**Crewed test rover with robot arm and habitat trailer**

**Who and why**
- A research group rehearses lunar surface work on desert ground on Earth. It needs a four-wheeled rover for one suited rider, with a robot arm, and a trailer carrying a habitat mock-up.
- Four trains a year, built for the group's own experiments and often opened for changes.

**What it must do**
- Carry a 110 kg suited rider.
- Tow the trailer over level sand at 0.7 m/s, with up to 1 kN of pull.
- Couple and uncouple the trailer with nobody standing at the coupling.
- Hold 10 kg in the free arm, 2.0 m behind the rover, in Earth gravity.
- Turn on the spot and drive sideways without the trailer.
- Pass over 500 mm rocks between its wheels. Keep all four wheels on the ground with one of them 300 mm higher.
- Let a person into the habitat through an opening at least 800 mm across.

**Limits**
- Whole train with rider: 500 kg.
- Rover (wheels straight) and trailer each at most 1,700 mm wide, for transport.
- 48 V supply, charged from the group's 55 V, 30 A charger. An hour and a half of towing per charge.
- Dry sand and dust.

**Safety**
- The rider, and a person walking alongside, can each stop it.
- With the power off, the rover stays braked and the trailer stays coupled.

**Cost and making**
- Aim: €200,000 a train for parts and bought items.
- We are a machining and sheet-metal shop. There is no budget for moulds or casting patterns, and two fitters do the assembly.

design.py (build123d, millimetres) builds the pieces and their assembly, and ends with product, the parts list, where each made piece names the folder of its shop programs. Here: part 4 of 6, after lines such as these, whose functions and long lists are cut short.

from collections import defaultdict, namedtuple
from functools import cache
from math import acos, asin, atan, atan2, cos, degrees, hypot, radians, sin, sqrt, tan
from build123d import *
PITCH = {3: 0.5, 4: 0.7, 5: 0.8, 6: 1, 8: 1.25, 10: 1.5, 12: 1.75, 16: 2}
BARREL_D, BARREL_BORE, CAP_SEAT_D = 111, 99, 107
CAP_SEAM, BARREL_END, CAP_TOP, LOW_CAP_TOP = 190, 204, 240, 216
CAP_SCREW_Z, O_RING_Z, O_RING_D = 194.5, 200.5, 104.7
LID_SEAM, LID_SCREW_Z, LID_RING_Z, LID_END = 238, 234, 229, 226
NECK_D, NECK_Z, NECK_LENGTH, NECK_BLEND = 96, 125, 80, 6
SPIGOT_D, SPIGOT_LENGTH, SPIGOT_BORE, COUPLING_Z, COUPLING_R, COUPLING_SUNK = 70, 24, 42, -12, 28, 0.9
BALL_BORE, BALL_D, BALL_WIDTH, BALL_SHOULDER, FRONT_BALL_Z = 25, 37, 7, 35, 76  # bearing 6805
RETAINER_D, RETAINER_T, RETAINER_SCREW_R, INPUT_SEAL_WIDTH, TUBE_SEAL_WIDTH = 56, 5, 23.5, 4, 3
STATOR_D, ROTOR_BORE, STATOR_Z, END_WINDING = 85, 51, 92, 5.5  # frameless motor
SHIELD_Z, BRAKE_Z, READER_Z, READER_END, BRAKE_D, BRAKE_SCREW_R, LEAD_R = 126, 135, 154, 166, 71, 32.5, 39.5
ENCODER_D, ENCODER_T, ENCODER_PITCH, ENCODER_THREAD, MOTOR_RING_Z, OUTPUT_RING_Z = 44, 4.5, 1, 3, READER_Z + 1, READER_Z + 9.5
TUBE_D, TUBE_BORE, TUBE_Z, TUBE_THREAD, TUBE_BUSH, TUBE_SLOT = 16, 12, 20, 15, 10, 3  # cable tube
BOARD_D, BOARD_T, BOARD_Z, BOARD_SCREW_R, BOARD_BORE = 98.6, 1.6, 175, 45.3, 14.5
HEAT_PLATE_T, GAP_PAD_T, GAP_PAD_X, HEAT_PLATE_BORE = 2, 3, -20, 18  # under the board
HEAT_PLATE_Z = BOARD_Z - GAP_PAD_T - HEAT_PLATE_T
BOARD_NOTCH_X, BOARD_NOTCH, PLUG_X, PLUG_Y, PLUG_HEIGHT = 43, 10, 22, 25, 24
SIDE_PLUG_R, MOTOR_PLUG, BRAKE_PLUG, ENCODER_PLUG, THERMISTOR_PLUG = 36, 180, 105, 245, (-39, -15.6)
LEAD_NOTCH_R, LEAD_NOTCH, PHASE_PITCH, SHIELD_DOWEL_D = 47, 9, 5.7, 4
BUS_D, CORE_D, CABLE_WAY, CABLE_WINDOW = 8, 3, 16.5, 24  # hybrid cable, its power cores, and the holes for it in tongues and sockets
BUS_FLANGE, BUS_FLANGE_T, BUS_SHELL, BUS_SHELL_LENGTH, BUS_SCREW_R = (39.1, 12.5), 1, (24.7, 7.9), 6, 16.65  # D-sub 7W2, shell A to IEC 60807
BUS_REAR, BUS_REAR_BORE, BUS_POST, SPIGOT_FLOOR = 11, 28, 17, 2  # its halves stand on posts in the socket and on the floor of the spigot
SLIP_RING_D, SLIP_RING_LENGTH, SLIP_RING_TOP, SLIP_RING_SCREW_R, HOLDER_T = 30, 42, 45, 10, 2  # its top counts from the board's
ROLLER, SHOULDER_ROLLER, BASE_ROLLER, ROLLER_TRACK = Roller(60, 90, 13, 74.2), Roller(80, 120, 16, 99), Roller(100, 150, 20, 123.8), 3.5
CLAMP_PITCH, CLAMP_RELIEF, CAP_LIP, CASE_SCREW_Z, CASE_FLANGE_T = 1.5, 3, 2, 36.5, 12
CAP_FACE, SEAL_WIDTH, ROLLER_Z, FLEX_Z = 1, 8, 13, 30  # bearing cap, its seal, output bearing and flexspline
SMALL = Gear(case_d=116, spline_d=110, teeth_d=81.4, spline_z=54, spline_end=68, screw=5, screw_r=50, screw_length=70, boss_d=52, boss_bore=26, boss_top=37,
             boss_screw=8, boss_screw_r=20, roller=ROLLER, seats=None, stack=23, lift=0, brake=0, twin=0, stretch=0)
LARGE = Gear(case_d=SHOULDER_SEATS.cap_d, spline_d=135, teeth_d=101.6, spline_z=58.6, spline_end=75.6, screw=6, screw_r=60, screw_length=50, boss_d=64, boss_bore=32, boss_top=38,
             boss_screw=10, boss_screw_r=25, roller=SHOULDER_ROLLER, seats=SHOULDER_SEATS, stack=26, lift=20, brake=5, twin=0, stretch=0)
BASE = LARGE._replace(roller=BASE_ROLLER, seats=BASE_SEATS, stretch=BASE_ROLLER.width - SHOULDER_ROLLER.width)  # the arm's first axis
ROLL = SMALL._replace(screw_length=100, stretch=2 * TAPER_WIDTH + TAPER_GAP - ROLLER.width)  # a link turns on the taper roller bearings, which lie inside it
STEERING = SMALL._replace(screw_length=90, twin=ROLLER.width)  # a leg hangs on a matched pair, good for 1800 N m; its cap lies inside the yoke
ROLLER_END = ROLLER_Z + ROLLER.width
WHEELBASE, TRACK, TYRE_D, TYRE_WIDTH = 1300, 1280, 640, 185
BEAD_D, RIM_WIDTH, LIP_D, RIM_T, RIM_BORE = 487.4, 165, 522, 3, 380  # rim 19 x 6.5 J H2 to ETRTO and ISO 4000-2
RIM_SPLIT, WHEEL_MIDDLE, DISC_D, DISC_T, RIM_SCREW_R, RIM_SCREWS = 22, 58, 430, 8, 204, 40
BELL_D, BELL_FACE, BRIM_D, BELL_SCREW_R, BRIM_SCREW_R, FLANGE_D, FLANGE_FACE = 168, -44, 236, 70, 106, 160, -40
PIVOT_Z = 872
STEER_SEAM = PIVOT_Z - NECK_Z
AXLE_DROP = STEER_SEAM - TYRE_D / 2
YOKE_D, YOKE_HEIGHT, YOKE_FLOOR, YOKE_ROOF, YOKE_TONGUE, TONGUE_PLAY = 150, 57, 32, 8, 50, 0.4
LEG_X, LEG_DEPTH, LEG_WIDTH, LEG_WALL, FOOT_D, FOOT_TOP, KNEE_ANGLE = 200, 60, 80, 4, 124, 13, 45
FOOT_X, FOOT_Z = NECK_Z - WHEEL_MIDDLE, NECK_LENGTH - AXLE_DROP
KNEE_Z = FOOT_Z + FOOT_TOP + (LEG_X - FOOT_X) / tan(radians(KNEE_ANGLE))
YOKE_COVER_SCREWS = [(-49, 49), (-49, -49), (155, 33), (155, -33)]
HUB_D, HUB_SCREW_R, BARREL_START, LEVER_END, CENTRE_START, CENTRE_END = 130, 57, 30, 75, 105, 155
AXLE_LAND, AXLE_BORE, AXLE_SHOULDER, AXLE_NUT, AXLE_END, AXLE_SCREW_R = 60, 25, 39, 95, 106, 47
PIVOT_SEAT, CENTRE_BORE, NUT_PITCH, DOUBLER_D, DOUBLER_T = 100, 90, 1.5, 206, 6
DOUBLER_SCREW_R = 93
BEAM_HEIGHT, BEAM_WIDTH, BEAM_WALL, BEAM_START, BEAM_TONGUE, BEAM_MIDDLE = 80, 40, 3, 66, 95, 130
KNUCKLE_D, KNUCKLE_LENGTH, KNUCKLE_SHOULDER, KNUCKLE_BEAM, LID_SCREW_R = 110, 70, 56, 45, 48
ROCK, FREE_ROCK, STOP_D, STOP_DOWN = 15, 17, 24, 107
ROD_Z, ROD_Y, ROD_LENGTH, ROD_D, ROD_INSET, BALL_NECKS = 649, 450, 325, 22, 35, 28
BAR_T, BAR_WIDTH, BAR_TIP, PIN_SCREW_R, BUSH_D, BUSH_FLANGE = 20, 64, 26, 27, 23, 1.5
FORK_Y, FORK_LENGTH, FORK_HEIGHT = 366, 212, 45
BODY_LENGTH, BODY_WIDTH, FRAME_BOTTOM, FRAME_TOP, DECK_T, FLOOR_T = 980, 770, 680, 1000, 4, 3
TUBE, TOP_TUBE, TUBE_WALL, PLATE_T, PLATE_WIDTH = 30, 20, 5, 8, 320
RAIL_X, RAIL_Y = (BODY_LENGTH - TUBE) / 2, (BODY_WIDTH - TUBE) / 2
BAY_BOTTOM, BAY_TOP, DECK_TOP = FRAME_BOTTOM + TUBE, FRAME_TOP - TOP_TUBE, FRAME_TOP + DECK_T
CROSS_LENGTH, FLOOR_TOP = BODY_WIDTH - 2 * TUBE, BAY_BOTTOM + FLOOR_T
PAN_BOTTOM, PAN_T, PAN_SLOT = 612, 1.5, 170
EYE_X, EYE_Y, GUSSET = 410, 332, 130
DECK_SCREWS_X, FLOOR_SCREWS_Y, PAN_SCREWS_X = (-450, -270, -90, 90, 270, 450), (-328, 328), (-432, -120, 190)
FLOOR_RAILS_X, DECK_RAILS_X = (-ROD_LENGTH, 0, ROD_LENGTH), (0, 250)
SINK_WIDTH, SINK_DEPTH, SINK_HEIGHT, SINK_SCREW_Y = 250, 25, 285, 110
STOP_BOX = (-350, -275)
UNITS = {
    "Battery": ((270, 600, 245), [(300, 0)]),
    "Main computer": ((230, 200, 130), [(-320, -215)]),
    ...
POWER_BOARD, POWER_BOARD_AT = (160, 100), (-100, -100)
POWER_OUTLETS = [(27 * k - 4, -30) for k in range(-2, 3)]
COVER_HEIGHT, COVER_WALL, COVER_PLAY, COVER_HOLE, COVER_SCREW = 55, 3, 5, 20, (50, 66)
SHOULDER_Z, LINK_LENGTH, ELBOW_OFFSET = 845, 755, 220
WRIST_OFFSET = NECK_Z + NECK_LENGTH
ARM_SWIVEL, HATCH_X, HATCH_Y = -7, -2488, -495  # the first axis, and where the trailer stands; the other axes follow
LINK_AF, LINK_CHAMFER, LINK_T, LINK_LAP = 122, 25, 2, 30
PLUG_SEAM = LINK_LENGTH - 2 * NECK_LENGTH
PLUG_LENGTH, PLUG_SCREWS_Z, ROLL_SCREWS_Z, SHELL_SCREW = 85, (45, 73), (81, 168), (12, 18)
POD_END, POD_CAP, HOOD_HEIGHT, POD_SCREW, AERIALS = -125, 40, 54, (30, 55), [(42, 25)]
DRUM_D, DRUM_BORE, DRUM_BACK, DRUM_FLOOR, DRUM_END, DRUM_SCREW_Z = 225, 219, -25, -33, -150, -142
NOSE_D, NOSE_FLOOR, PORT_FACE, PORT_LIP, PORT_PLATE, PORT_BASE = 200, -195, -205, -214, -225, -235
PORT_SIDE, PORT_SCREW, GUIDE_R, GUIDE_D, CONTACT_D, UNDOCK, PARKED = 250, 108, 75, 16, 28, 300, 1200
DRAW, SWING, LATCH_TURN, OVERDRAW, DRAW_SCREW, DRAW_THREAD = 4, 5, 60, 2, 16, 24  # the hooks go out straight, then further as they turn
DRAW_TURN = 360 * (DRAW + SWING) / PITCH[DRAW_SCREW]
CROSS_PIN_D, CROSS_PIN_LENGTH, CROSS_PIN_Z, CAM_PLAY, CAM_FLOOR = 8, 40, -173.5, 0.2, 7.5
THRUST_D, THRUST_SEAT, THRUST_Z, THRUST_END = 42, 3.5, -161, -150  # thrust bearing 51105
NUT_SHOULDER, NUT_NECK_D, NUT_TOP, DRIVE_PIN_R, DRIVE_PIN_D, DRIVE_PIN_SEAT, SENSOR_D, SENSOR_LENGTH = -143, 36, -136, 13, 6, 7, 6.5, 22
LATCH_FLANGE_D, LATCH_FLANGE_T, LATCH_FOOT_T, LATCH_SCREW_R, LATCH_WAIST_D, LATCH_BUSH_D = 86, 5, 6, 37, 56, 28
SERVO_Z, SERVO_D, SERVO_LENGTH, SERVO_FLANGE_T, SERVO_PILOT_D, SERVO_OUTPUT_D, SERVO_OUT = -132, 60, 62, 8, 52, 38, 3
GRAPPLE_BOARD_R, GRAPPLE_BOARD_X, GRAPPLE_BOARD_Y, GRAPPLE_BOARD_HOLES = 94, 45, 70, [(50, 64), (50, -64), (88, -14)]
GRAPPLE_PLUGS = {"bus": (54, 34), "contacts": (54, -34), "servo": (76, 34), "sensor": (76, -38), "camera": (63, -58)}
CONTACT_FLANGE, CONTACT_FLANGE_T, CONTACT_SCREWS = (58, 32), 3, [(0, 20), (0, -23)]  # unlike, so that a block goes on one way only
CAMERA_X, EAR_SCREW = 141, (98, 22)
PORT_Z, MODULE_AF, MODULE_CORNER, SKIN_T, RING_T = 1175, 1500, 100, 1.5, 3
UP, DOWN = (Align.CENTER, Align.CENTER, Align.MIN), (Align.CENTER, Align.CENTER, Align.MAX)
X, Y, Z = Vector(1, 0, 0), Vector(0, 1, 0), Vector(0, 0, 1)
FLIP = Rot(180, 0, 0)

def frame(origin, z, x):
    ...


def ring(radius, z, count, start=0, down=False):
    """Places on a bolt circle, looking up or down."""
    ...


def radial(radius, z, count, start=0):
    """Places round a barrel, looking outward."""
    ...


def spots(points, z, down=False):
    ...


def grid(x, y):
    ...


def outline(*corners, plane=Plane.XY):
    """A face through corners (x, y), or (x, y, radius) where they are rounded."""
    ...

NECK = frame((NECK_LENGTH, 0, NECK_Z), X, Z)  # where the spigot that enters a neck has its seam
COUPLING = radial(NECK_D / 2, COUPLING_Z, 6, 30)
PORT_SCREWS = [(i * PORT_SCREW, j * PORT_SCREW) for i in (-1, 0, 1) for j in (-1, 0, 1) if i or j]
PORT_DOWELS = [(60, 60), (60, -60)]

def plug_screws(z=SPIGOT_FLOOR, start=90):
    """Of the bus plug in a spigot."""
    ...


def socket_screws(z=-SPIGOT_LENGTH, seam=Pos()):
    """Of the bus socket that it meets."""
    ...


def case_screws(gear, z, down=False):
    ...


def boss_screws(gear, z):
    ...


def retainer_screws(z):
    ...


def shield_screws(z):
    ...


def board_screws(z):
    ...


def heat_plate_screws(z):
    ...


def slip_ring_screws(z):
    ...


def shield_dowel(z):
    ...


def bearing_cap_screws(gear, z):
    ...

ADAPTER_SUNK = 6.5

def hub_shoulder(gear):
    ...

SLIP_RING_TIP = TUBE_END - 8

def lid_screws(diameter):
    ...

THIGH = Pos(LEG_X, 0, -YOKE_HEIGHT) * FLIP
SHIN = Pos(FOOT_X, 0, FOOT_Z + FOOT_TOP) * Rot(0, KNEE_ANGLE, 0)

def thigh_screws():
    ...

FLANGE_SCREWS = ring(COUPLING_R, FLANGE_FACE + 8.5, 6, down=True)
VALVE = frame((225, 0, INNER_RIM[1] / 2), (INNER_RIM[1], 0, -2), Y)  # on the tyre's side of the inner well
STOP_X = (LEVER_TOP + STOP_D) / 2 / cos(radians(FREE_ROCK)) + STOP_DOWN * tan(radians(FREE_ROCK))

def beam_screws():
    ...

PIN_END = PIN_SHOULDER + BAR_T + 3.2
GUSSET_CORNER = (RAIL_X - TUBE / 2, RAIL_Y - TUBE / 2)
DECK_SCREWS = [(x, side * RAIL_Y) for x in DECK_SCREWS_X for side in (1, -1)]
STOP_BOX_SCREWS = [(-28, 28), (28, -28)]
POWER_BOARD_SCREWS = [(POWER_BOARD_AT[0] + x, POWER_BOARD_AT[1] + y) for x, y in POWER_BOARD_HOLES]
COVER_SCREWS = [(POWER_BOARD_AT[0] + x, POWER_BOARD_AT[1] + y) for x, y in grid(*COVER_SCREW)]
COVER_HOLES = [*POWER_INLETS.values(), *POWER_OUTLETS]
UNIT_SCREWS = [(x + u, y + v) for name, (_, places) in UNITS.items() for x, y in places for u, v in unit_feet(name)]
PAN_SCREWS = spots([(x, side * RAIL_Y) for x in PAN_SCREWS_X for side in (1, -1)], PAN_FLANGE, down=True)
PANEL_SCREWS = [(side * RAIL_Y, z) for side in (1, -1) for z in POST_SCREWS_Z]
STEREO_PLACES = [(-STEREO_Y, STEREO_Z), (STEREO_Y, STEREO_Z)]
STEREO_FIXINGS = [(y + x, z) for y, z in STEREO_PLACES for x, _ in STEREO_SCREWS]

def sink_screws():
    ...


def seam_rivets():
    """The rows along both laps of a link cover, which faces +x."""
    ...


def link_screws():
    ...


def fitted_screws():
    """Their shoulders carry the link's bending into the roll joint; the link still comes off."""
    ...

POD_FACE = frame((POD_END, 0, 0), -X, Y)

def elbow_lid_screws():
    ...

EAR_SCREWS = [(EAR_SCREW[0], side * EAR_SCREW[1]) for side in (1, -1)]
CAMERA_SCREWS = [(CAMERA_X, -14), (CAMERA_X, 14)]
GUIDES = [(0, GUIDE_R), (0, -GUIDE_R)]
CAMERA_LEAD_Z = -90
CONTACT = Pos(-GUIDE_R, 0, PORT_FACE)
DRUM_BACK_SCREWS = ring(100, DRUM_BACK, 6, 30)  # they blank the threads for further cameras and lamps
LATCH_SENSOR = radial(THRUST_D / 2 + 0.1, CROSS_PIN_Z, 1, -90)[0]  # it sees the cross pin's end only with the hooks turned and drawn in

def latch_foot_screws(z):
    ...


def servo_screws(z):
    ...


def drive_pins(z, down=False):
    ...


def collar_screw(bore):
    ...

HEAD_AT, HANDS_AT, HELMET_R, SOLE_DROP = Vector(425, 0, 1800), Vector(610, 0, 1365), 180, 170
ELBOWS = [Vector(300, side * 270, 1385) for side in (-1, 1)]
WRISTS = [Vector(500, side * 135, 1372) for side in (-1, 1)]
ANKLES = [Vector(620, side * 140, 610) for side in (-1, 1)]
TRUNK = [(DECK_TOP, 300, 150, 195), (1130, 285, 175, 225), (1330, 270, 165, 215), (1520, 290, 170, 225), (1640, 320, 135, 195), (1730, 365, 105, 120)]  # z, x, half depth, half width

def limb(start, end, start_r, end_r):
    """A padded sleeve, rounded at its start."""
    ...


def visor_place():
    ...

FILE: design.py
def make_rider_suit():
    with BuildPart() as part:
        for z, x, depth, width in TRUNK:
            with BuildSketch(Plane.XY.offset(z)):
                with Locations((x, 0)):
                    Ellipse(depth, width)
        loft()
        for side, elbow, wrist, ankle in zip((-1, 1), ELBOWS, WRISTS, ANKLES):
            knee = (ankle.X, ankle.Y, 1040)
            add(limb((305, side * 205, 1590), elbow, 92, 72))
            add(limb(elbow, wrist, 85, 60))
            add(limb((320, side * 115, 1130), knee, 122, 92))
            add(limb(knee, ankle, 108, 88))
        with Locations(visor_place() * Pos(0, 0, -85)):
            Sphere(HELMET_R, arc_size2=degrees(atan2(85, sqrt(HELMET_R ** 2 - 85 ** 2))))
        extrude(outline((-85, 1075, 15), (135, 1075), (170, 1620), (20, 1850, 15), (-150, 1835, 15), plane=Plane.XZ), 175, both=True)  # backpack
        with Locations((0, 0, DECK_TOP)):
            Box(BODY_LENGTH + 16, BODY_WIDTH, 400, align=DOWN, mode=Mode.SUBTRACT)
    return part.part


def make_rider_visor():
    with BuildPart() as part:
        with BuildSketch(Plane.XZ):
            with BuildLine():
                Polyline((0, 105), (0, 0), (148, 0))
                RadiusArc((148, 0), (0, 105), -158)
            make_face()
        revolve(axis=Axis.Z)
    return part.part


def make_rider_hands():
    """Both gloves, with the hand controller between them."""
    glove = outline((0, 0), (56, 0), (44, 35, 10), (62, 80, 30), (45, 135, 25), (0, 135), plane=Plane.XZ)
    with BuildPart() as part:
        with Locations(HANDS_AT):
            Box(110, 90, 50)
        fillet(part.edges(), 10)
        with Locations(Pos(HANDS_AT) * Pos(40, 0, 10) * Rot(0, 60, 0)):
            Cylinder(7, 80, align=UP)
        for elbow, wrist in zip(ELBOWS, WRISTS):
            revolve(Plane(wrist, z_dir=wrist - elbow) * glove, Axis(wrist, wrist - elbow))
    return part.part


def make_rider_boot():
    with BuildPart() as part:
        extrude(outline((-70, 0), (-80, -140), (150, -140), (140, -90, 20), (70, -60, 30), (65, 0), plane=Plane.XZ), 58, both=True)
    return part.part


def make_rider_overshoe():
    with BuildPart() as part:
        extrude(outline((-88, -140), (-88, -SOLE_DROP - 10, 15), (215, -SOLE_DROP - 10, 30), (205, -80, 40), (140, -75), (150, -140), plane=Plane.XZ), 65, both=True)
    return part.part


# ---------------------------------------------------------------- Where each copy stands, and in which order it goes in

PLACES, BODIES = defaultdict(list), defaultdict(list, body=[])
JOINS, JOINTS, STOPS, LOOPS, COUPLES, FOLLOWERS, DRIVES, CABLES, WHEELS = ([] for _ in range(9))


def point(place, *local):
    return [round(v, 3) for v in (place * Pos(*local)).position]


def heading(place, way=Z):
    return [round(v, 6) for v in ((place * Pos(Vector(way))).position - place.position).normalized()]


def copy_of(piece, body, place):
    PLACES[piece].append(place)
    BODIES[body].append(f"{piece}-{len(PLACES[piece])}")
    return BODIES[body][-1]


def join(how, first, *others):
    JOINS.extend([first, other, how] for other in others)


def joint(name, kind, on, moves, place, way=Z, **more):
    JOINTS.append({"name": name, "type": kind, "on": on, "moves": moves, "at": point(place, 0, 0, 0), "axis": heading(place, way), **more})


class Bench:
    """Something that is built aside. Places and ways are given in its own frame."""

    def __init__(self, name, body, origin=Pos()):
        self.name, self.body, self.origin, self.steps = name, body, origin, []

    def at(self, body, origin):
        """The same work, for the pieces of another body or frame."""
        other = Bench(self.name, body, origin)
        other.steps = self.steps
        return other

    def step(self, names, way, travel):
        self.steps.append({"put": names, "from": heading(self.origin, way), "travel": travel} if any("put" in s for s in self.steps) else {"put": names})

    def put(self, piece, place=Pos(), way=Z, travel=260, beside=()):
        name = copy_of(piece, self.body, self.origin * place)
        self.step([name, *beside], way, travel)
        return name

    def screw(self, piece, places, travel=30):
        """Each copy comes along its own axis."""
        by_way = defaultdict(list)
        for place in places:
            by_way[tuple(heading(place))].append(copy_of(piece, self.body, self.origin * place))
        for way, names in by_way.items():
            self.step(names, way, travel)
        return [name for names in by_way.values() for name in names]

    def slip_in(self, piece, place, travel, aside):
        """A screw with little room over it is brought in from the side."""
        moves = (Vector(heading(place)) * travel, aside)
        self.steps.append({"put": [copy_of(piece, self.body, self.origin * place)],
                           "path": [[round(v * move.length, 3) for v in heading(self.origin, move)] for move in moves]})

    def take(self, other, way=Z, travel=260):
        self.steps.append({"group": other.name, "steps": other.steps})
        self.step(["@" + other.name], way, travel)


def clamp_collar(bench, shaft, bore, place):
    join("clamp", bench.screw(f"Shaft collar {bore}", [place], 260)[0], shaft)
    bench.screw("Cap screw M5x12", [place * collar_screw(bore)])


def run(body, origin, *points):
    """A stretch of cable through (place, direction) pairs of that frame."""
    return [[body, point(origin, *at), heading(origin, way)] for at, way in points]


def back(stretch):
    return [[body, at, [-v for v in way]] for body, at, way in stretch[::-1]]


def cable(diameter, *stretches, finish="black rubber"):
    CABLES.append({"d": diameter, "finish": finish, "through": [at for stretch in stretches for at in stretch]})


def arch(start, end, radius):
    """From one upright place over to another as high."""
    start, end = Vector(start), Vector(end)
    level = (end - start).normalized()
    crown = [(start + (Z + level) * radius, level), (end + (Z - level) * radius, level)]
    return [(start, Z), *crown[:1 + ((end - start).length > 2 * radius + 1)], (end, -Z)]


def bus_plug(bench, body, seam):
    """The plug in a spigot, which finds its socket as the spigot goes home. Gives the start of its cable."""
    spigot = bench.at(body, seam)
    spigot.put("Bus plug", Pos(0, 0, SPIGOT_FLOOR) * FLIP, -Z)
    spigot.screw("Button screw M3x6", plug_screws(SPIGOT_FLOOR - BUS_FLANGE_T), 40)
    return run(body, seam, ((0, 0, SPIGOT_FLOOR + BUS_REAR), Z))


def bus_socket(bench, body, seam):
    """The socket in a neck. Gives the start of its cable."""
    neck, flange = bench.at(body, seam), BUS_POST - SPIGOT_LENGTH
    neck.screw(f"Spacer {BUS_POST}", socket_screws(), 40)
    neck.put("Bus socket", Pos(0, 0, flange))
    neck.screw("Button screw M3x6", socket_screws(flange + BUS_FLANGE_T))
    return run(body, seam, ((0, 0, flange - BUS_REAR), -Z))


def loose_cores(start, end):
    radius, quarters = 4, 18
    rise = (end - start) / quarters
    return [((radius * cos(turn), radius * sin(turn), start + k * rise), (-radius * sin(turn), radius * cos(turn), rise / radians(90)))
            for k in range(quarters + 1) for turn in [radians(90 * (k + 1))]]


# Each kind of drive: gear head, ratio, rated and peak N m, degrees a second. Sets of 100 to 1 pass 70%, those of 160 to 1 pass 65%
DRIVE_KINDS = {"Wheel": (SMALL, 100, 165, 300, 150),  # motor 2.4 N m, and 4.4 at the driver's 30 A
               "Joint": (SMALL, 160, 178, 484, 30),  # the set's own rating and repeated peak; the motor gives 2.4 and 6.7 N m
               "Shoulder": (LARGE, 160, 280, 790, 15)}  # motor 2.7 and 7.6 N m; the set bears 382 and 841, the brake holds 1020
VARIANTS = {"Steering": (STEERING, "Joint"), "Roll": (ROLL, "Joint"), "Base": (BASE, "Shoulder")}  # the same drives on other output bearings


def actuator(name, kind, stator_body, stator_at, output_body, spigot_at, shells):
    """Builds and wires one joint, from the socket in its neck to the plug in its hub; gives its bench."""
    housing_piece, case_piece, cap_piece, *lid_piece = shells
    gear, motor = VARIANTS[kind] if kind in VARIANTS else (DRIVE_KINDS[kind][0], kind)
    ratio, rated, peak, speed = DRIVE_KINDS[motor][1:]

    def sized(piece):
        return f"{motor} {piece.lower()}" if motor == "Shoulder" else piece

    def own(piece):
        return piece if gear is SMALL else f"{kind} {piece.lower()}"

    rotor_body, seam, output_at = name + " rotor", Pos(0, 0, -gear.lift), spigot_at * Pos(0, 0, gear.stretch)
    main = Bench(name + " actuator", stator_body, stator_at)
    turning, output, front = main.at(rotor_body, stator_at), main.at(output_body, output_at), main.at(stator_body, stator_at * seam)
    housing = main.put(housing_piece)
    join("press", housing, *main.screw("Dowel 4x10", shield_dowel(SHIELD_Z - 5), 90))
    stator = main.put(motor + " motor stator")

    rotor = Bench(rotor_body, rotor_body, stator_at)
    shaft, magnets = rotor.put(sized("Rotor shaft")), rotor.put(motor + " motor rotor")
    join("press", shaft, rotor.put("Tube bush", Pos(0, 0, MOTOR_RING_Z + gear.brake + ENCODER_T - TUBE_BUSH)))

    def rotor_bearing(bench, z, way):
        outer = copy_of("Rotor bearing outer ring", stator_body, stator_at * Pos(0, 0, z))
        join("press", shaft, bench.put("Rotor bearing inner ring", Pos(0, 0, z), way, beside=[outer]))

    rotor_bearing(rotor, SHIELD_Z, Z)
    main.take(rotor)
    main.put("End shield")
    main.screw("Cap screw M3x16", shield_screws(BRAKE_Z), 90)
    rotor_bearing(turning, FRONT_BALL_Z, -Z)
    retainer = main.put("Bearing retainer", way=-Z)
    main.screw("Button screw M3x10", retainer_screws(FRONT_BALL_Z - RETAINER_T))
    join("press", retainer, main.put("Input seal", Pos(0, 0, FRONT_BALL_Z - RETAINER_T + INPUT_SEAL_WIDTH) * FLIP, -Z))
    if motor == "Shoulder":
        front.put("Gear adapter", way=-Z)
        front.screw("Cap screw M5x16", case_screws(SMALL, gear.spline_end + ADAPTER_SUNK, down=True), 60)
    generator = turning.put(motor + " wave generator", seam, -Z)
    join("press", generator, turning.put("Tube seal", seam * Pos(0, 0, gear.spline_z + TUBE_SEAL_WIDTH) * FLIP, -Z))
    join("glue", stator, housing)
    join("glue", shaft, magnets, generator)

    head = Bench(name + " gear head", stator_body, front.origin)
    head_output, cap_face = head.at(output_body, output_at), CAP_FACE - gear.twin - gear.stretch

    def output_bearing(bench, place, way):
        inner = copy_of(own("Output bearing inner ring"), output_body, output_at * place)
        return bench.put(own("Output bearing outer ring"), place, way, beside=[inner])

    case = head.put(case_piece)
    if gear is ROLL:  # the shim is peeled to the pair's preload
        join("press", case, output_bearing(head, Pos(0, 0, ROLLER_END) * FLIP, Z), output_bearing(head, Pos(0, 0, ROLLER_Z - gear.stretch), -Z))
    elif not gear.seats:
        for z in range(ROLLER_Z, ROLLER_Z - gear.twin - 1, -ROLLER.width):
            output_bearing(head, Pos(0, 0, z), -Z)
    if not gear.seats:
        head_output.put("Bearing shim", Pos(0, 0, hub_shoulder(gear)), -Z)
    hub = head_output.put(own("Output hub"), way=-Z)
    join("glue", hub, head_output.put(sized("Cable tube"), Pos(0, 0, TUBE_Z)))
    if not gear.seats:
        head_output.put("Clamp ring")
    flexspline = head_output.put(motor + " flexspline")
    head_output.screw(f"Cap screw M{gear.boss_screw}x25", boss_screws(gear, gear.boss_top), 180)
    head.put(motor + " circular spline")
    if not gear.seats:
        join("press", head.put("Bearing cap", Pos(0, 0, cap_face - CAP_FACE), -Z), head.put("Shaft seal", Pos(0, 0, cap_face), -Z))
    main.take(head, -Z)
    front.screw(f"Cap screw M{gear.screw}x{gear.screw_length}", case_screws(gear, CASE_SCREW_Z if gear.seats else cap_face + gear.screw + 0.5, down=True), 110)
    if gear.seats:  # the large bearings cover those screws, and so follow them
        output_bearing(front, Pos(0, 0, ROLLER_END - gear.roller.width), -Z)
        output.put(own("Clamp ring"), way=-Z)
        bearing_cap = front.put(own("Bearing cap"), way=-Z)
        front.screw(f"Cap screw M{gear.seats.screw}x{gear.seats.screw_length}", bearing_cap_screws(gear, cap_face + gear.seats.screw + 0.5), 70)
        join("press", bearing_cap, front.put(own("Shaft seal"), Pos(0, 0, cap_face), -Z))

    rear, board = Pos(0, 0, gear.brake), Pos(0, 0, gear.brake + BOARD_Z + BOARD_T)
    if cap_piece != "Roll cap":
        bus_socket(main, stator_body, stator_at * NECK)
    main.put(sized("Brake body"), beside=[copy_of(sized("Brake disc"), rotor_body, stator_at)])
    turning.put("Motor encoder ring", rear * Pos(0, 0, MOTOR_RING_Z))  # both rings carry only their own inertia, and are set with a thread locker that a spanner undoes
    main.put("Encoder reader", rear)
    main.screw(f"Cap screw M3x{READER_END + gear.brake - SHIELD_Z}", ring(BRAKE_SCREW_R, READER_END + gear.brake, 3, 90), 90)
    output.put("Output encoder ring", rear * Pos(0, 0, gear.lift + OUTPUT_RING_Z))
    main.screw(f"Spacer {HEAT_PLATE_Z + gear.brake - BRAKE_Z}", heat_plate_screws(BRAKE_Z), 80)
    stack = main.at(stator_body, stator_at * rear)
    plate = stack.put("Heat plate", Pos(0, 0, HEAT_PLATE_Z))
    stack.screw("Button screw M3x6", heat_plate_screws(HEAT_PLATE_Z + HEAT_PLATE_T), 40)
    join("glue", plate, stack.put("Gap pad", Pos(GAP_PAD_X, 0, HEAT_PLATE_Z + HEAT_PLATE_T)))
    stack.put("Driver board", Pos(0, 0, BOARD_Z))
    stack.screw("Button screw M3x6" if kind == "Wheel" else f"Spacer {SLIP_RING_TOP}", board_screws(BOARD_Z + BOARD_T), 40)
    if kind != "Wheel":
        slip_ring, rotor_at = Bench(name + " slip ring", stator_body, stator_at * board), Pos(0, 0, gear.lift) * board
        slip_ring.put("Slip ring holder", Pos(0, 0, SLIP_RING_TOP))
        slip_ring.put("Slip ring case", way=-Z, beside=[copy_of("Slip ring rotor", output_body, output_at * rotor_at)])
        slip_ring.screw("Button screw M3x6", slip_ring_screws(SLIP_RING_TOP + HOLDER_T))
        main.take(slip_ring)
        main.at(stator_body, slip_ring.origin).screw("Button screw M3x6", board_screws(SLIP_RING_TOP + HOLDER_T))
        bus_plug(main, output_body, spigot_at)
        outlet = Vector(PLUG_X, PLUG_Y, PLUG_HEIGHT)
        inward = Vector(-PLUG_X, -PLUG_Y).normalized()
        cable(CORE_D, run(stator_body, slip_ring.origin, ((PLUG_X, PLUG_Y, 0), Z), (outlet, Z), (outlet + (Z + inward) * 10, inward),
                          (Z * (PLUG_HEIGHT + 10) - inward * SLIP_RING_D / 2, inward)))
        cable(CORE_D, run(output_body, output_at, *loose_cores(SPIGOT_FLOOR + BUS_REAR - gear.stretch, rotor_at.position.Z + SLIP_RING_TIP)))
    main.put("Cap O-ring", Pos(0, 0, O_RING_Z))
    cap = main.put(cap_piece)
    main.screw("Button screw M3x6", radial(BARREL_D / 2, CAP_SCREW_Z, 6))  # they pass the wall outside the O-ring, so their threads are sealed
    for piece in lid_piece:
        lid = Bench(name + " lid", stator_body, stator_at)
        lid.put(piece)
        lid.put("Cap O-ring", Pos(0, 0, LID_RING_Z), -Z)
        main.take(lid)
        main.screw("Button screw M3x6", lid_screws(BARREL_D))

    joint(rotor_body, "hinge", stator_body, rotor_body, stator_at)
    COUPLES.append({"follows": rotor_body, "drive": name, "ratio": -ratio, "between": [generator, flexspline], "unit": True})
    DRIVES.append({"joint": name, "by": [stator, magnets], "rated": rated, "peak": peak, "speed": speed, "brake": True})

    actuator_leads(stator_body, stator_at, stator_at * board, gear)
    if cap_piece == "Roll cap":
        join("snap", main.put("Grommet", Pos(PLUG_X, -PLUG_Y, CAP_TOP)), cap)
    else:
        window, socket = NECK_Z + 16, NECK_LENGTH - SPIGOT_LENGTH + 9
        cable(CORE_D, run(stator_body, stator_at * board, ((PLUG_X, -PLUG_Y, 0), Z), *arch((PLUG_X, -PLUG_Y, PLUG_HEIGHT), (BOARD_NOTCH_X, 0, PLUG_HEIGHT), 10)),
              run(stator_body, stator_at, ((BOARD_NOTCH_X, 0, window + 10), -Z), ((BOARD_NOTCH_X + 10, 0, window), X), ((socket - 10, 0, window), X),
                  ((socket, 0, window - 10), -Z), ((socket, 0, NECK_Z + 4), -Z)))
    return main


def actuator_leads(body, origin, board, gear):
    """Motor, thermistor, brake and encoder leads come up through the board's notches and are plugged in from above."""
    row = SIDE_PLUG_R - PHASE_PITCH / 2
    for phase in (-1, 0, 1):
        y, turn = phase * PHASE_PITCH / 2, Rot(0, 0, MOTOR_PLUG)
        cable(2.2, run(body, origin * turn, *[((LEAD_R, y, z), Z) for z in (STATOR_Z + gear.stack + END_WINDING, BRAKE_Z)]),
              run(body, board * turn, ((LEAD_NOTCH_R, y, -8), Z), *arch((LEAD_NOTCH_R, y, PLUG_HEIGHT), (row, 2 * y, PLUG_HEIGHT), 7), ((row, 2 * y, 0), -Z)),
              finish="red rubber")
    notch = (-LEAD_NOTCH_R - 1.6, -PHASE_PITCH / 4)
    cable(1.2, run(body, origin, *[((-LEAD_R - 1.6, notch[1], z), Z) for z in (STATOR_Z + gear.stack, BRAKE_Z)]),
          run(body, board, ((*notch, -8), Z), *arch((*notch, 16), (*THERMISTOR_PLUG, 16), 5.5), ((*THERMISTOR_PLUG, 0), -Z)), finish="white rubber")
    for turn, z in ((BRAKE_PLUG, BRAKE_Z + 14), (ENCODER_PLUG, READER_Z + 3)):
        cable(1.8, run(body, origin * Rot(0, 0, turn), ((BRAKE_D / 2, 0, z + gear.brake), X), ((LEAD_NOTCH_R, 0, z + gear.brake + 11), Z)),
              run(body, board * Rot(0, 0, turn), *arch((LEAD_NOTCH_R, 0, 12), (SIDE_PLUG_R, 0, 12), 5.5), ((SIDE_PLUG_R, 0, 0), -Z)))

def build_body(shop):
    weldment = Bench("frame", "body")
    low, high, middle = FRAME_BOTTOM + TUBE / 2, FRAME_TOP - TOP_TUBE / 2, (BAY_BOTTOM + BAY_TOP) / 2
    across = Rot(0, 0, 90)
    sills = {-1: weldment.put("Bottom rail", Pos(0, -RAIL_Y, low) * FLIP)}
    lower = [weldment.put("Bottom cross rail", Pos(x, 0, low) * across) for x in (-RAIL_X, *FLOOR_RAILS_X, RAIL_X)]
    sills[1] = weldment.put("Bottom rail", Pos(0, RAIL_Y, low) * FLIP)
    join("weld", weldment.put("Keel", Pos(ROD_LENGTH, 0, FRAME_BOTTOM - PLATE_T), -Z), *lower[1:4])
    rear = weldment.put("Rear plate", frame((-BODY_LENGTH / 2, 0, SHOULDER_Z), X, -Y))
    tops = {}
    for side in (-1, 1):
        posts = [weldment.put("Corner post", frame((end * RAIL_X, side * RAIL_Y, middle), X * end, Z)) for end in (-1, 1)]
        plate = weldment.put("Pivot plate", pivot(side) * Pos(0, 0, -PLATE_T))
        tops[side] = weldment.put("Top rail", Pos(0, side * RAIL_Y, high))
        fork = weldment.put("Stop fork", frame((ROD_LENGTH, side * (FORK_Y - PLATE_T), FRAME_BOTTOM), Y * side, X * side), -Z)
        join("weld", sills[side], *lower, *posts, plate, fork)
        join("weld", tops[side], *posts, plate)
    upper = [weldment.put("Top cross rail", Pos(x, 0, high) * across) for x in (-RAIL_X, *DECK_RAILS_X, RAIL_X)]
    join("weld", rear, lower[0], upper[0])
    for end, side in grid(1, 1):
        corner = (end * GUSSET_CORNER[0], side * GUSSET_CORNER[1], FRAME_TOP - TOP_TUBE * (end == side))
        join("weld", weldment.put("Gusset", frame(corner, Z * (end * side), X * -end)), tops[side], upper[-(end > 0)])
    for side in (-1, 1):
        join("weld", tops[side], *upper)
    shop.take(weldment)

    for side in (-1, 1):
        wall = shop.at("body", pivot(side))
        wall.put("Pivot doubler", Pos(0, 0, -PLATE_T - DOUBLER_T), -Z)
        wall.screw("Cap screw M6x16", ring(DOUBLER_SCREW_R, 0, 12))
        wall.put("Stub axle")
        wall.screw("Cap screw M8x25", ring(AXLE_SCREW_R, -PLATE_T - DOUBLER_T, 6, down=True), 80)
        pins = [(-STOP_X, STOP_DOWN), (STOP_X, STOP_DOWN)]
        wall.screw("Stop pin", spots(pins, 0), 100)
        wall.screw("Cap screw M12x30", spots(pins, -PLATE_T, down=True), 90)

    pin_at = frame((ROD_LENGTH, 0, FRAME_BOTTOM - PLATE_T), -Z, X)
    under = shop.at("body", pin_at)
    under.put("Bar pin")
    under.screw("Button screw M6x12", ring(PIN_SCREW_R, 5, 4, 45), 60)
    bar = Bench("averaging bar", "averaging bar", Pos(ROD_LENGTH, 0, ROD_Z - BAR_T / 2) * across)
    join("press", bar.put("Averaging bar"), *bar.screw("Flanged bush", [Pos(0, 0, BAR_T), FLIP]))
    under.take(bar)
    under.put("Large washer M8", Pos(0, 0, PIN_END))
    under.screw("Cap screw M8x20", [Pos(0, 0, PIN_END + 2)])
    joint("averaging bar", "hinge", "body", "averaging bar", pin_at)
    shop.put("Belly pan", Pos(0, 0, PAN_BOTTOM), -Z)
    shop.screw("Button screw M5x8", [Pos(0, 0, PAN_BOTTOM) * place for place in PAN_SCREWS], 80)

    floor = Bench("floor", "body", Pos(0, 0, BAY_BOTTOM))
    floor.put("Floor")
    for name, (_, places) in UNITS.items():
        floor.screw(name, spots(places, FLOOR_T), 260)
    floor.screw("Button screw M5x10", spots(UNIT_SCREWS, 0, down=True))
    floor.screw("Spacer 10", spots(POWER_BOARD_SCREWS, FLOOR_T))
    floor.put("Power board", Pos(*POWER_BOARD_AT, FLOOR_T + 10))
    floor.screw("Cap screw M3x16", spots(POWER_BOARD_SCREWS, FLOOR_T + 10 + BOARD_T))
    lid = floor.at("body", floor.origin * Pos(*POWER_BOARD_AT, FLOOR_T))
    cover = lid.put("Power cover")
    floor.screw("Button screw M3x10", spots(COVER_SCREWS, FLOOR_T + 6), 60)
    for grommet in lid.screw("Cover grommet", spots(COVER_HOLES, COVER_HEIGHT)):
        join("snap", grommet, cover)
    shop.take(floor)
    shop.steps[-1] = {"put": ["@floor"], "path": [[0, 0, 8], [BODY_LENGTH + 20, 0, 0]]}
    for x in FLOOR_RAILS_X:
        screws = shop.screw("Button screw M5x10", spots([(x, y) for y in FLOOR_SCREWS_Y], FLOOR_TOP), 320)
        if x in DECK_RAILS_X:
            shop.steps[-1] = {"put": screws, "path": [[0, 0, 30], [60, 0, 0], [0, 0, 290]]}

    for side in (-1, 1):
        sink = shop.at("body", frame((-BODY_LENGTH / 2, side * (RAIL_Y - SINK_SCREW_Y), BAY_BOTTOM - 5), Z, Y) * Pos(0, 0, 10))
        sink.put("Radiator", way=Y)
        sink.screw("Button screw M5x12", sink_screws(), 50)
    panel = Bench("front panel", "body", frame((BODY_LENGTH / 2, 0, BAY_BOTTOM), X, Y))
    panel.put("Front panel")
    for at in STEREO_PLACES:
        panel.put("Stereo camera", Pos(*at), -Z)
    panel.screw("Button screw M5x8", spots(STEREO_FIXINGS, 2))
    shop.take(panel, X)
    shop.at("body", panel.origin).screw("Button screw M5x8", spots(PANEL_SCREWS, 2))

    deck = Bench("deck", "body", Pos(0, 0, FRAME_TOP))
    deck.put("Deck")
    deck.put("Stop box", Pos(*STOP_BOX, DECK_T), beside=[copy_of("Stop button", "body", Pos(*STOP_BOX, DECK_TOP))])
    deck.screw("Button screw M5x12", [Pos(*STOP_BOX) * place for place in spots(STOP_BOX_SCREWS, 0, down=True)])
    deck.screw("Gland", spots([STOP_BOX], DECK_T, down=True))
    shop.take(deck)
    shop.screw("Button screw M5x10", spots(DECK_SCREWS, DECK_TOP))
    shop.screw("Eye bolt", spots(grid(EYE_X, EYE_Y), DECK_TOP), 40)


def pivot(side):
    return frame((0, side * BODY_WIDTH / 2, PIVOT_Z), Y * side, X * side)


POWER_BOARD_TOP = Vector(*POWER_BOARD_AT, FLOOR_TOP + 10 + BOARD_T)


def board_outlet(k):
    """The cable from one of the power board's five fused outlets."""
    plug = POWER_BOARD_TOP + Vector(POWER_OUTLETS[k])
    return run("body", Pos(), (plug, Z), (plug + Z * 60, Z))


def build_corner(shop, name, rocker, end, side):
    """Steering unit, leg, wheel drive and wheel; x points inboard."""
    leg, wheel = name + " leg", name + " wheel"
    top = frame((end * WHEELBASE / 2, side * TRACK / 2, STEER_SEAM), Z, Y * -side)
    hub = top * frame((-WHEEL_MIDDLE, 0, -AXLE_DROP), X, Z)
    joint(name + " steering", "hinge", rocker, leg, top, range=[-90, 90])
    joint(wheel, "hinge", leg, wheel, hub)
    steering = actuator(name + " steering", "Steering", rocker, top, leg, top, ("Drive housing", "Steering gear case", "Steering cap", "Steering cap lid"))
    drive = actuator(wheel, "Wheel", leg, hub, wheel, hub, ("Drive housing", "Drive gear case", "Wheel drive cap"))

    corner = Bench(name + " corner", leg, top)
    corner.take(steering)
    hip = Bench(name + " yoke", leg, top)
    yoke, yoke_cable = hip.put("Yoke"), bus_socket(hip, leg, top)
    corner.take(hip, -Z)
    corner.screw("Cap screw M8x20", ring(COUPLING_R, -YOKE_FLOOR, 6, down=True), 60)
    corner.put("Yoke cover", Pos(0, 0, -YOKE_HEIGHT - 2), -Z)
    corner.screw("Button screw M4x10", spots(YOKE_COVER_SCREWS, -YOKE_HEIGHT - 2, down=True))
    strut = Bench(name + " strut", leg, top)
    foot = strut.put("Leg foot", Pos(FOOT_X, 0, FOOT_Z))
    join("weld", strut.put("Shin", SHIN), foot, thigh := strut.put("Thigh", THIGH))
    corner.take(strut, -Z)
    join("glue", yoke, thigh)
    corner.screw("Button screw M6x12", [THIGH * place for place in thigh_screws()])
    foot_cable = bus_plug(corner, leg, hub * NECK)
    corner.take(drive, -Z)
    couple(corner, leg, hub * NECK)
    axle = corner.at(wheel, hub)
    axle.put("Wheel flange", way=-Z)
    axle.screw("Cap screw M8x20", FLANGE_SCREWS)
    shop.take(corner, Y * side)
    couple(shop, rocker, top * NECK)

    rim = Bench(wheel, wheel, hub)
    inner_half = rim.put("Inner rim half", Pos(0, 0, RIM_SPLIT))
    join("snap", *rim.screw("Tyre valve", [Pos(0, 0, RIM_SPLIT) * VALVE], 70), inner_half)
    WHEELS.append([wheel, rim.put("Tyre", Pos(0, 0, WHEEL_MIDDLE), -Z)])
    join("glue", inner_half, rim.put("Outer rim half", Pos(0, 0, RIM_SPLIT) * FLIP, -Z))  # a silicone bead outside the bolt circle keeps the air in
    rim.put("Wheel disc", Pos(0, 0, RIM_SPLIT + RIM_T))
    rim.screw("Cap screw M6x16", ring(RIM_SCREW_R, RIM_SPLIT - RIM_T, RIM_SCREWS, down=True), 70)
    rim.put("Wheel bell", way=-Z)
    rim.screw("Cap screw M6x16", ring(BRIM_SCREW_R, RIM_SPLIT - RIM_T, 10, down=True), 90)
    outside = shop.at(wheel, hub)
    outside.take(rim, -Z)
    outside.screw("Cap screw M6x16", ring(BELL_SCREW_R, BELL_FACE, 8, 22.5, down=True))

    level, bend = -YOKE_FLOOR - 16, 3 * BUS_D
    down_the_leg = run(leg, top, ((0, 0, level + bend), -Z), ((-bend, 0, level), -X), ((-2 * bend, bend, level), Y), ((-bend, 2 * bend, level), X),  # a loop under the yoke's cover
                       ((70, 0, level), X), ((LEG_X - bend, 0, level), X), ((LEG_X, 0, level - bend), -Z), ((LEG_X, 0, KNEE_Z + 20), -Z), ((LEG_X - 14, 0, KNEE_Z - 14), (-1, 0, -1)),
                       ((FOOT_X + 7.5, 0, FOOT_Z + FOOT_TOP + 18), (-1, 0, -1)))
    cable(BUS_D, yoke_cable, down_the_leg, back(foot_cable))


def couple(bench, body, seam, cramped=()):
    """Six radial screws hold a spigot in its neck; cramped lists those that face a large gear head."""
    neck, places = bench.at(body, seam), [place * Pos(0, 0, -COUPLING_SUNK) for place in COUPLING]
    neck.screw("Sunk screw M8x25", [place for k, place in enumerate(places) if k not in cramped], 26)
    for k in cramped:
        neck.slip_in("Sunk screw M8x25", places[k], 26, Y * 5 * places[k].position.Y)


def build_rocker(shop, name, side):
    body = name + " rocker"
    joint(body, "hinge", "body", body, pivot(side), range=[-ROCK, ROCK], holds_by="load")
    barrel = Bench(name + " pivot", body, pivot(side))
    housing = barrel.put("Pivot barrel")
    for place in (Pos(0, 0, AXLE_SHOULDER), Pos(0, 0, AXLE_NUT) * FLIP):
        inner = copy_of("Pivot bearing inner ring", "body", pivot(side) * place)
        join("press", housing, barrel.put("Pivot bearing outer ring", place, heading(place, -Z), beside=[inner]))
    join("press", housing, barrel.put("Pivot seal", Pos(0, 0, BARREL_START), -Z))
    barrel.put("Rocker lever", Rot(0, 0, 90), -Z)
    STOPS.extend({"joint": body, "at": angle, "between": ["Averaging bar-1", f"Stop fork-{1 + (side > 0)}"]} for angle in (ROCK, -ROCK))
    rocker = shop.at(body, pivot(side))
    rocker.take(barrel)
    shop.at("body", pivot(side)).put("Pivot nut", Pos(0, 0, AXLE_NUT))
    centre = rocker.put("Rocker centre")
    rocker.put("Pivot cap", Pos(0, 0, CENTRE_END))
    rocker.screw("Cap screw M6x100", ring(HUB_SCREW_R, CENTRE_END + 4, 8, 22.5), 110)

    rod_at = frame((0, side * ROD_Y, ROD_Z), X, Y)
    lever_ball, bar_ball = frame((0, side * ROD_Y, ROD_Z), -Z, X), frame((ROD_LENGTH, side * ROD_Y, ROD_Z), Y * side, X)
    rod = Bench(name + " rod", name + " rod", rod_at)
    rod.put("Link rod", Pos(0, 0, ROD_INSET))
    for eye, ball_body, ball_at in ((FLIP, body, lever_ball), (Pos(0, 0, ROD_LENGTH) * Rot(0, 0, 90), "averaging bar", bar_ball)):
        rod.put("Thin nut M12", eye * Pos(0, 0, -ROD_INSET), heading(eye))
        rod.put("Rod end eye", eye, heading(eye), beside=[copy_of("Rod end ball", ball_body, ball_at)])
    shop.take(rod, Y * side)
    for ball_body, ball_at in ((body, lever_ball), ("averaging bar", bar_ball)):
        shop.at(ball_body, ball_at).screw("Cap screw M12x45", [Pos(0, 0, BALL_NECKS / 2)], 60)
    joint(rod.name, "ball", body, rod.name, rod_at)
    LOOPS.append({"between": [rod.name, "averaging bar"], "type": "ball", "at": point(bar_ball, 0, 0, 0), "axis": [0, 1, 0]})

    for end, label in ((1, "front"), (-1, "rear")):
        beam = shop.at(body, pivot(side) * Rot(0, 0, 90 - 90 * end * side) * Pos(BEAM_START, 0, BEAM_MIDDLE))
        knuckle = shop.at(body, frame((end * WHEELBASE / 2, side * (TRACK / 2 - NECK_LENGTH), PIVOT_Z), Y * -side, X * -end))
        join("glue", beam.put("Rocker beam", way=X), centre, knuckle.put("Rocker knuckle", way=-X))
        beam.screw("Button screw M6x12", beam_screws())
        knuckle_cable = bus_plug(shop, body, frame(knuckle.origin.position, Y * -side, Z))
        knuckle.put("Knuckle lid", Pos(0, 0, KNUCKLE_LENGTH))
        knuckle.screw("Button screw M4x10", ring(LID_SCREW_R, KNUCKLE_LENGTH + 3, 4, 45))
        build_corner(shop, f"{label} {name}", body, end, side)
        out = end * side
        cable(BUS_D, board_outlet({(-1, -1): 1, (1, -1): 2, (-1, 1): 3, (1, 1): 4}[end, side]),
              run("body", pivot(side), ((5 * out, 0, -80), Z), ((5 * out, 0, AXLE_END), Z)),
              run(body, pivot(side), ((29 * out, 0, BEAM_MIDDLE), X * out)),
              run(body, knuckle.origin, ((25, 0, KNUCKLE_BEAM), -X), ((0, 0, KNUCKLE_BEAM - 25), -Z)), back(knuckle_cable))


def grapple(bench, name, origin, host, port_screw):
    """A port on its host, and the grapple that is latched to it. Gives the hooks with the port."""
    hook_body, nut_body = name + " hooks", name + " nut"
    socket, on_host = Bench(name + " port", host, origin), bench.at(host, origin)
    port = socket.put("Port")
    join("press", port, *socket.screw("Dowel 6x12", spots(PORT_DOWELS, PORT_BASE + 7, down=True)))
    socket.put("Contact pad block", CONTACT * FLIP, -Z)
    socket.screw("Button screw M4x10", [CONTACT * FLIP * place for place in spots(CONTACT_SCREWS, PORT_FACE - PORT_LIP + CONTACT_FLANGE_T)], 40)
    on_host.take(socket)
    on_host.screw(port_screw, spots(PORT_SCREWS, PORT_PLATE))

    fixed, drawn, turning = (bench.at(body, origin) for body in (name, hook_body, nut_body))
    latch = drawn.put("Latch")
    bench.steps[-1]["turn"] = {"at": point(origin, 0, 0, 0), "axis": heading(origin), "angle": LATCH_TURN}
    nose = Bench(name + " nose", name, origin)
    join("press", nose.put("Grapple nose"), nose.put("Latch bush", Pos(0, 0, NOSE_FLOOR)))
    for at in GUIDES:
        nose.put("Guide pin", Pos(*at, PORT_FACE), -Z)
    nose.screw("Large washer M6", spots(GUIDES, NOSE_FLOOR), 80)
    nose.screw("Button screw M6x12", spots(GUIDES, NOSE_FLOOR + 1.6), 80)
    nose.put("Sprung contact block", CONTACT)
    nose.screw("Button screw M4x10", [CONTACT * place for place in spots(CONTACT_SCREWS, NOSE_FLOOR - PORT_FACE + CONTACT_FLANGE_T)], 80)
    nose.screw("Spacer 10", spots(GRAPPLE_BOARD_HOLES, NOSE_FLOOR), 80)
    nose.put("Grapple board", Pos(0, 0, NOSE_FLOOR + 10))
    nose.screw("Cap screw M3x16", spots(GRAPPLE_BOARD_HOLES, NOSE_FLOOR + 10 + BOARD_T), 80)
    fixed.take(nose)

    collar = fixed.put("Latch collar")
    join("glue", latch, cross_pin := drawn.put("Cross pin", frame((0, -CROSS_PIN_LENGTH / 2, CROSS_PIN_Z), Y, X), Y, 45))  # with a retaining compound; the housing shuts it in
    fixed.put("Thrust bearing seat", Pos(0, 0, THRUST_Z), beside=[copy_of("Thrust bearing runner", nut_body, origin * Pos(0, 0, THRUST_Z))])
    pinned = Bench(name + " draw nut", nut_body, origin)
    join("press", nut := pinned.put("Draw nut"), *pinned.screw("Dowel 6x12", drive_pins(NUT_TOP - DRIVE_PIN_SEAT)))
    turning.take(pinned)
    housing = Bench(name + " latch housing", name, origin)
    join("glue", housing.put("Latch housing"), *housing.screw("Latch sensor", [LATCH_SENSOR]))
    fixed.take(housing)
    fixed.screw("Cap screw M5x20", latch_foot_screws(NOSE_FLOOR + LATCH_FLANGE_T + LATCH_FOOT_T), 80)
    flange = copy_of("Latch servo output", nut_body, origin)
    servo = fixed.put("Latch servo", beside=[flange])
    fixed.screw("Cap screw M5x16", servo_screws(SERVO_Z + SERVO_FLANGE_T), 80)

    drum = Bench(name + " drum", name, origin)
    drum.put("Grapple drum")
    grapple_leads(name, origin, bus_socket(drum, name, origin))
    drum.put("Camera ear", Pos(0, 0, DRUM_BACK))
    drum.put("Grapple camera", Pos(0, 0, DRUM_BACK), X)
    drum.screw("Button screw M5x12", spots(EAR_SCREWS + CAMERA_SCREWS, DRUM_BACK + 4))
    drum.screw("Button screw M5x8", DRUM_BACK_SCREWS)
    fixed.take(drum)
    fixed.screw("Button screw M5x12", radial(DRUM_D / 2, DRUM_SCREW_Z, 8, 22.5))

    joint(nut_body, "hinge", name, nut_body, origin, range=[0, DRAW_TURN])
    joint(hook_body, "turn-slide", name, hook_body, origin, -Z, range={"slide": [0, DRAW + SWING], "turn": [-LATCH_TURN, 0]})
    COUPLES.append({"follows": hook_body + ".slide", "drive": nut_body, "ratio": PITCH[DRAW_SCREW] / 360, "between": [latch, nut]})  # the swing's sixth of a turn is left out
    FOLLOWERS.append({"joint": hook_body + ".turn", "between": [cross_pin, collar], "pushed": True})
    STOPS.extend([{"joint": hook_body + ".slide", "at": 0, "between": [latch, port]}, {"joint": hook_body + ".slide", "at": DRAW + SWING, "between": [cross_pin, collar]}])
    DRIVES.append({"joint": nut_body, "by": [servo, flange], "rated": 24, "peak": 54, "speed": 180, "brake": True})
    return [latch, port]


def grapple_leads(body, origin, socket_cable):
    """The bus lies in a loop behind the servo, so that it is plugged in before the drum goes on."""
    plugs = {name: run(body, origin, ((*at, NOSE_FLOOR + 10 + BOARD_T + 20), -Z), ((*at, NOSE_FLOOR + 10 + BOARD_T), -Z)) for name, at in GRAPPLE_PLUGS.items()}
    level, sensor_end = DRUM_FLOOR - 25, point(LATCH_SENSOR, 0, 0, SENSOR_LENGTH)
    cable(BUS_D, socket_cable, run(body, origin, ((0, 0, DRUM_FLOOR), -Z), ((0, -25, level), -Y), ((-40, -65, level), -X), ((-80, -25, level), Y), ((-21, 34, level), X),
                                   ((29, 34, level), X), ((*GRAPPLE_PLUGS["bus"], level - 25), -Z)), plugs["bus"])
    cable(BUS_D, run(body, origin, ((-GUIDE_R, 0, PORT_FACE + 20), Z), ((-GUIDE_R, -25, -155), (0, -4, 1)), ((-30, -70, -135), X), ((36, -52, -130), (1, 1, 0)),
                     ((*GRAPPLE_PLUGS["contacts"], -156), -Z)), plugs["contacts"])
    outward = Vector(GRAPPLE_PLUGS["servo"]).normalized()
    cable(6, run(body, origin, (outward * SERVO_D / 2 - Z * 110, outward), (Vector(*GRAPPLE_PLUGS["servo"], -110) - outward * 25, outward),
                 ((*GRAPPLE_PLUGS["servo"], -135), -Z)), plugs["servo"])
    cable(3, run(body, origin, (sensor_end, -Y), ((14, -57, -168), (3, 0, 1)), ((66, -44, -150), (3, 1, 0))), plugs["sensor"])
    cable(4, run(body, origin, ((CAMERA_X - 27.5, 0, CAMERA_LEAD_Z), -X), ((80, 0, CAMERA_LEAD_Z), -X), ((50, -30, CAMERA_LEAD_Z), -Y)), plugs["camera"])


def unlatched(name):
    return {name + " nut": DRAW_TURN}


def arm_frames(swivel=ARM_SWIVEL, drawn_back=0):
    """Stator and output frames of the seven joints, for an angle of the first, with the far grapple in line with the module's port."""
    def turn(way, about, angle):
        return way.rotate(Axis((0, 0, 0), about), angle)

    base = Vector(PORT_BASE - BODY_LENGTH / 2, 0, SHOULDER_Z)
    axis2 = turn(Z, X, swivel)
    first, roll = base - X * (BASE.lift + BASE.stretch), NECK_LENGTH + ROLL.stretch
    shoulder = first - X * NECK_Z + axis2 * (WRIST_OFFSET + LARGE.lift)

    def chain(second, third, elbow):
        link1 = turn(-X, axis2, second)
        axis4 = turn(axis2, link1, third)
        link2 = turn(link1, axis4, elbow)
        wrist, axis6 = shoulder + link1 * LINK_LENGTH - axis4 * ELBOW_OFFSET + link2 * LINK_LENGTH, X.cross(link2).normalized()
        return wrist + axis6 * WRIST_OFFSET - X * NECK_Z, link1, axis4, link2, wrist, axis6

    angles = Vector(50, -10, -60)
    for _ in range(25):  # Newton's method
        tip, link1, axis4, link2, wrist, axis6 = chain(*angles)
        a, b, c = [chain(*(angles + step))[0] - tip for step in (X, Y, Z)]
        miss = Vector(HATCH_X - PORT_BASE + drawn_back, HATCH_Y, PORT_Z) - tip
        angles += Vector(miss.dot(b.cross(c)), miss.dot(c.cross(a)), miss.dot(a.cross(b))) / a.dot(b.cross(c))
    seam4 = shoulder + link1 * LINK_LENGTH - axis4 * NECK_Z
    stators = [frame(first, -X, axis2), frame(shoulder - axis2 * NECK_Z, axis2, link1), frame(shoulder + link1 * roll, link1, axis4),
               frame(seam4, axis4, -link1), frame(wrist - link2 * roll, -link2, axis4), frame(wrist + axis6 * NECK_Z, -axis6, -link2), frame(tip, X, -axis6)]
    return stators, [frame(base, -X, Y), stators[0] * NECK, stators[1] * NECK, frame(seam4, axis4, link2), stators[5] * NECK, stators[6] * NECK, frame(tip, X, Z)]


def arm_angles(*pose):
    """How far each output is turned against its stator."""
    ways = [heading(stator.inverse() * output, X) for stator, output in zip(*arm_frames(*pose))]
    return [degrees(atan2(y, x)) for x, y, _ in ways]


def arm_move(swivel, drawn_back):
    """The joints' values that draw the grapple straight back from the standing trailer."""
    turns = [new - old for new, old in zip(arm_angles(swivel, drawn_back), arm_angles())]
    return {f"arm {k + 1}": round((turn + 180) % 360 - 180, 3) for k, turn in enumerate(turns)}


def build_link(roll, body):
    """Rivets four sheets into a tube, which slides over a roll joint and takes a plug at its other end. Gives the lower cover."""
    origin = roll.origin * Pos(0, 0, -ROLL.stretch)
    tube = Bench(body + " tube", body, origin)
    sheets = [tube.put("Link cover"), *[tube.put("Link side", Rot(0, 0, turn), -X) for turn in (90, -90)]]
    tube.screw("Blind rivet", seam_rivets())
    underside = tube.put("Link cover", Rot(0, 0, 180), -X)
    tube.screw("Blind rivet", [Rot(0, 0, 180) * place for place in seam_rivets()])
    link = roll.at(body, origin)
    link.take(tube)
    link.screw("Fitted screw", [Rot(0, 0, 90 * k) * place for k in range(4) for place in fitted_screws()])
    seam = Pos(0, 0, PLUG_SEAM) * FLIP
    join("glue", link.put("Link plug", seam), *sheets, underside)
    link.screw("Button screw M5x10", [Rot(0, 0, 90 * k) * place for k in range(4) for place in link_screws()])
    cable(BUS_D, run(body, roll.origin, ((PLUG_X, -PLUG_Y, BOARD_Z + BOARD_T), Z), ((PLUG_X, -PLUG_Y, CAP_TOP + 5), Z)),
          run(body, origin, ((-30, 30, 380), Z), ((25, -25, 480), Z), ((0, 0, PLUG_SEAM - 30), Z)), back(bus_plug(link, body, origin * seam)))  # with slack to draw its end out
    return underside


def build_pod(bench, body, origin, level, fitting, *units):
    """The printed shells round one half of the elbow, and their black end cap."""
    pod_bench = bench.at(body, origin)
    for half, turn in (("top", Pos()), ("bottom", FLIP)):
        pod_bench.put(f"Elbow {level} {half} shell", turn, heading(turn))
        pod_bench.screw("Button screw M5x10", [turn * Pos(NECK_LENGTH + SHELL_SCREW[1], side * SHELL_SCREW[0], LINK_AF / 2) for side in (1, -1)])
    if level == "lower":
        pod_bench.put("Elbow lid", FLIP, -Z)
        pod_bench.screw("Tapping screw", [FLIP * place for place in elbow_lid_screws()])
    cap = Bench(level + " pod cap", body, origin * POD_FACE * Rot(0, 0, 180 * (level == "lower")))
    join("glue", cap.put("Pod cap"), *[cap.put(unit, Pos(0, 0, POD_CAP - 5), -Z) for unit in units], *cap.screw(fitting, spots(AERIALS, POD_CAP)))
    if units:
        cable(2, run(body, cap.origin, ((28, AERIALS[0][1], 18), X), ((*AERIALS[0], POD_CAP - 8), Z)))  # the aerial's lead
    pod_bench.take(cap, -X)
    bench.at(body, cap.origin).screw("Tapping screw", spots(grid(*POD_SCREW), 6), 60)
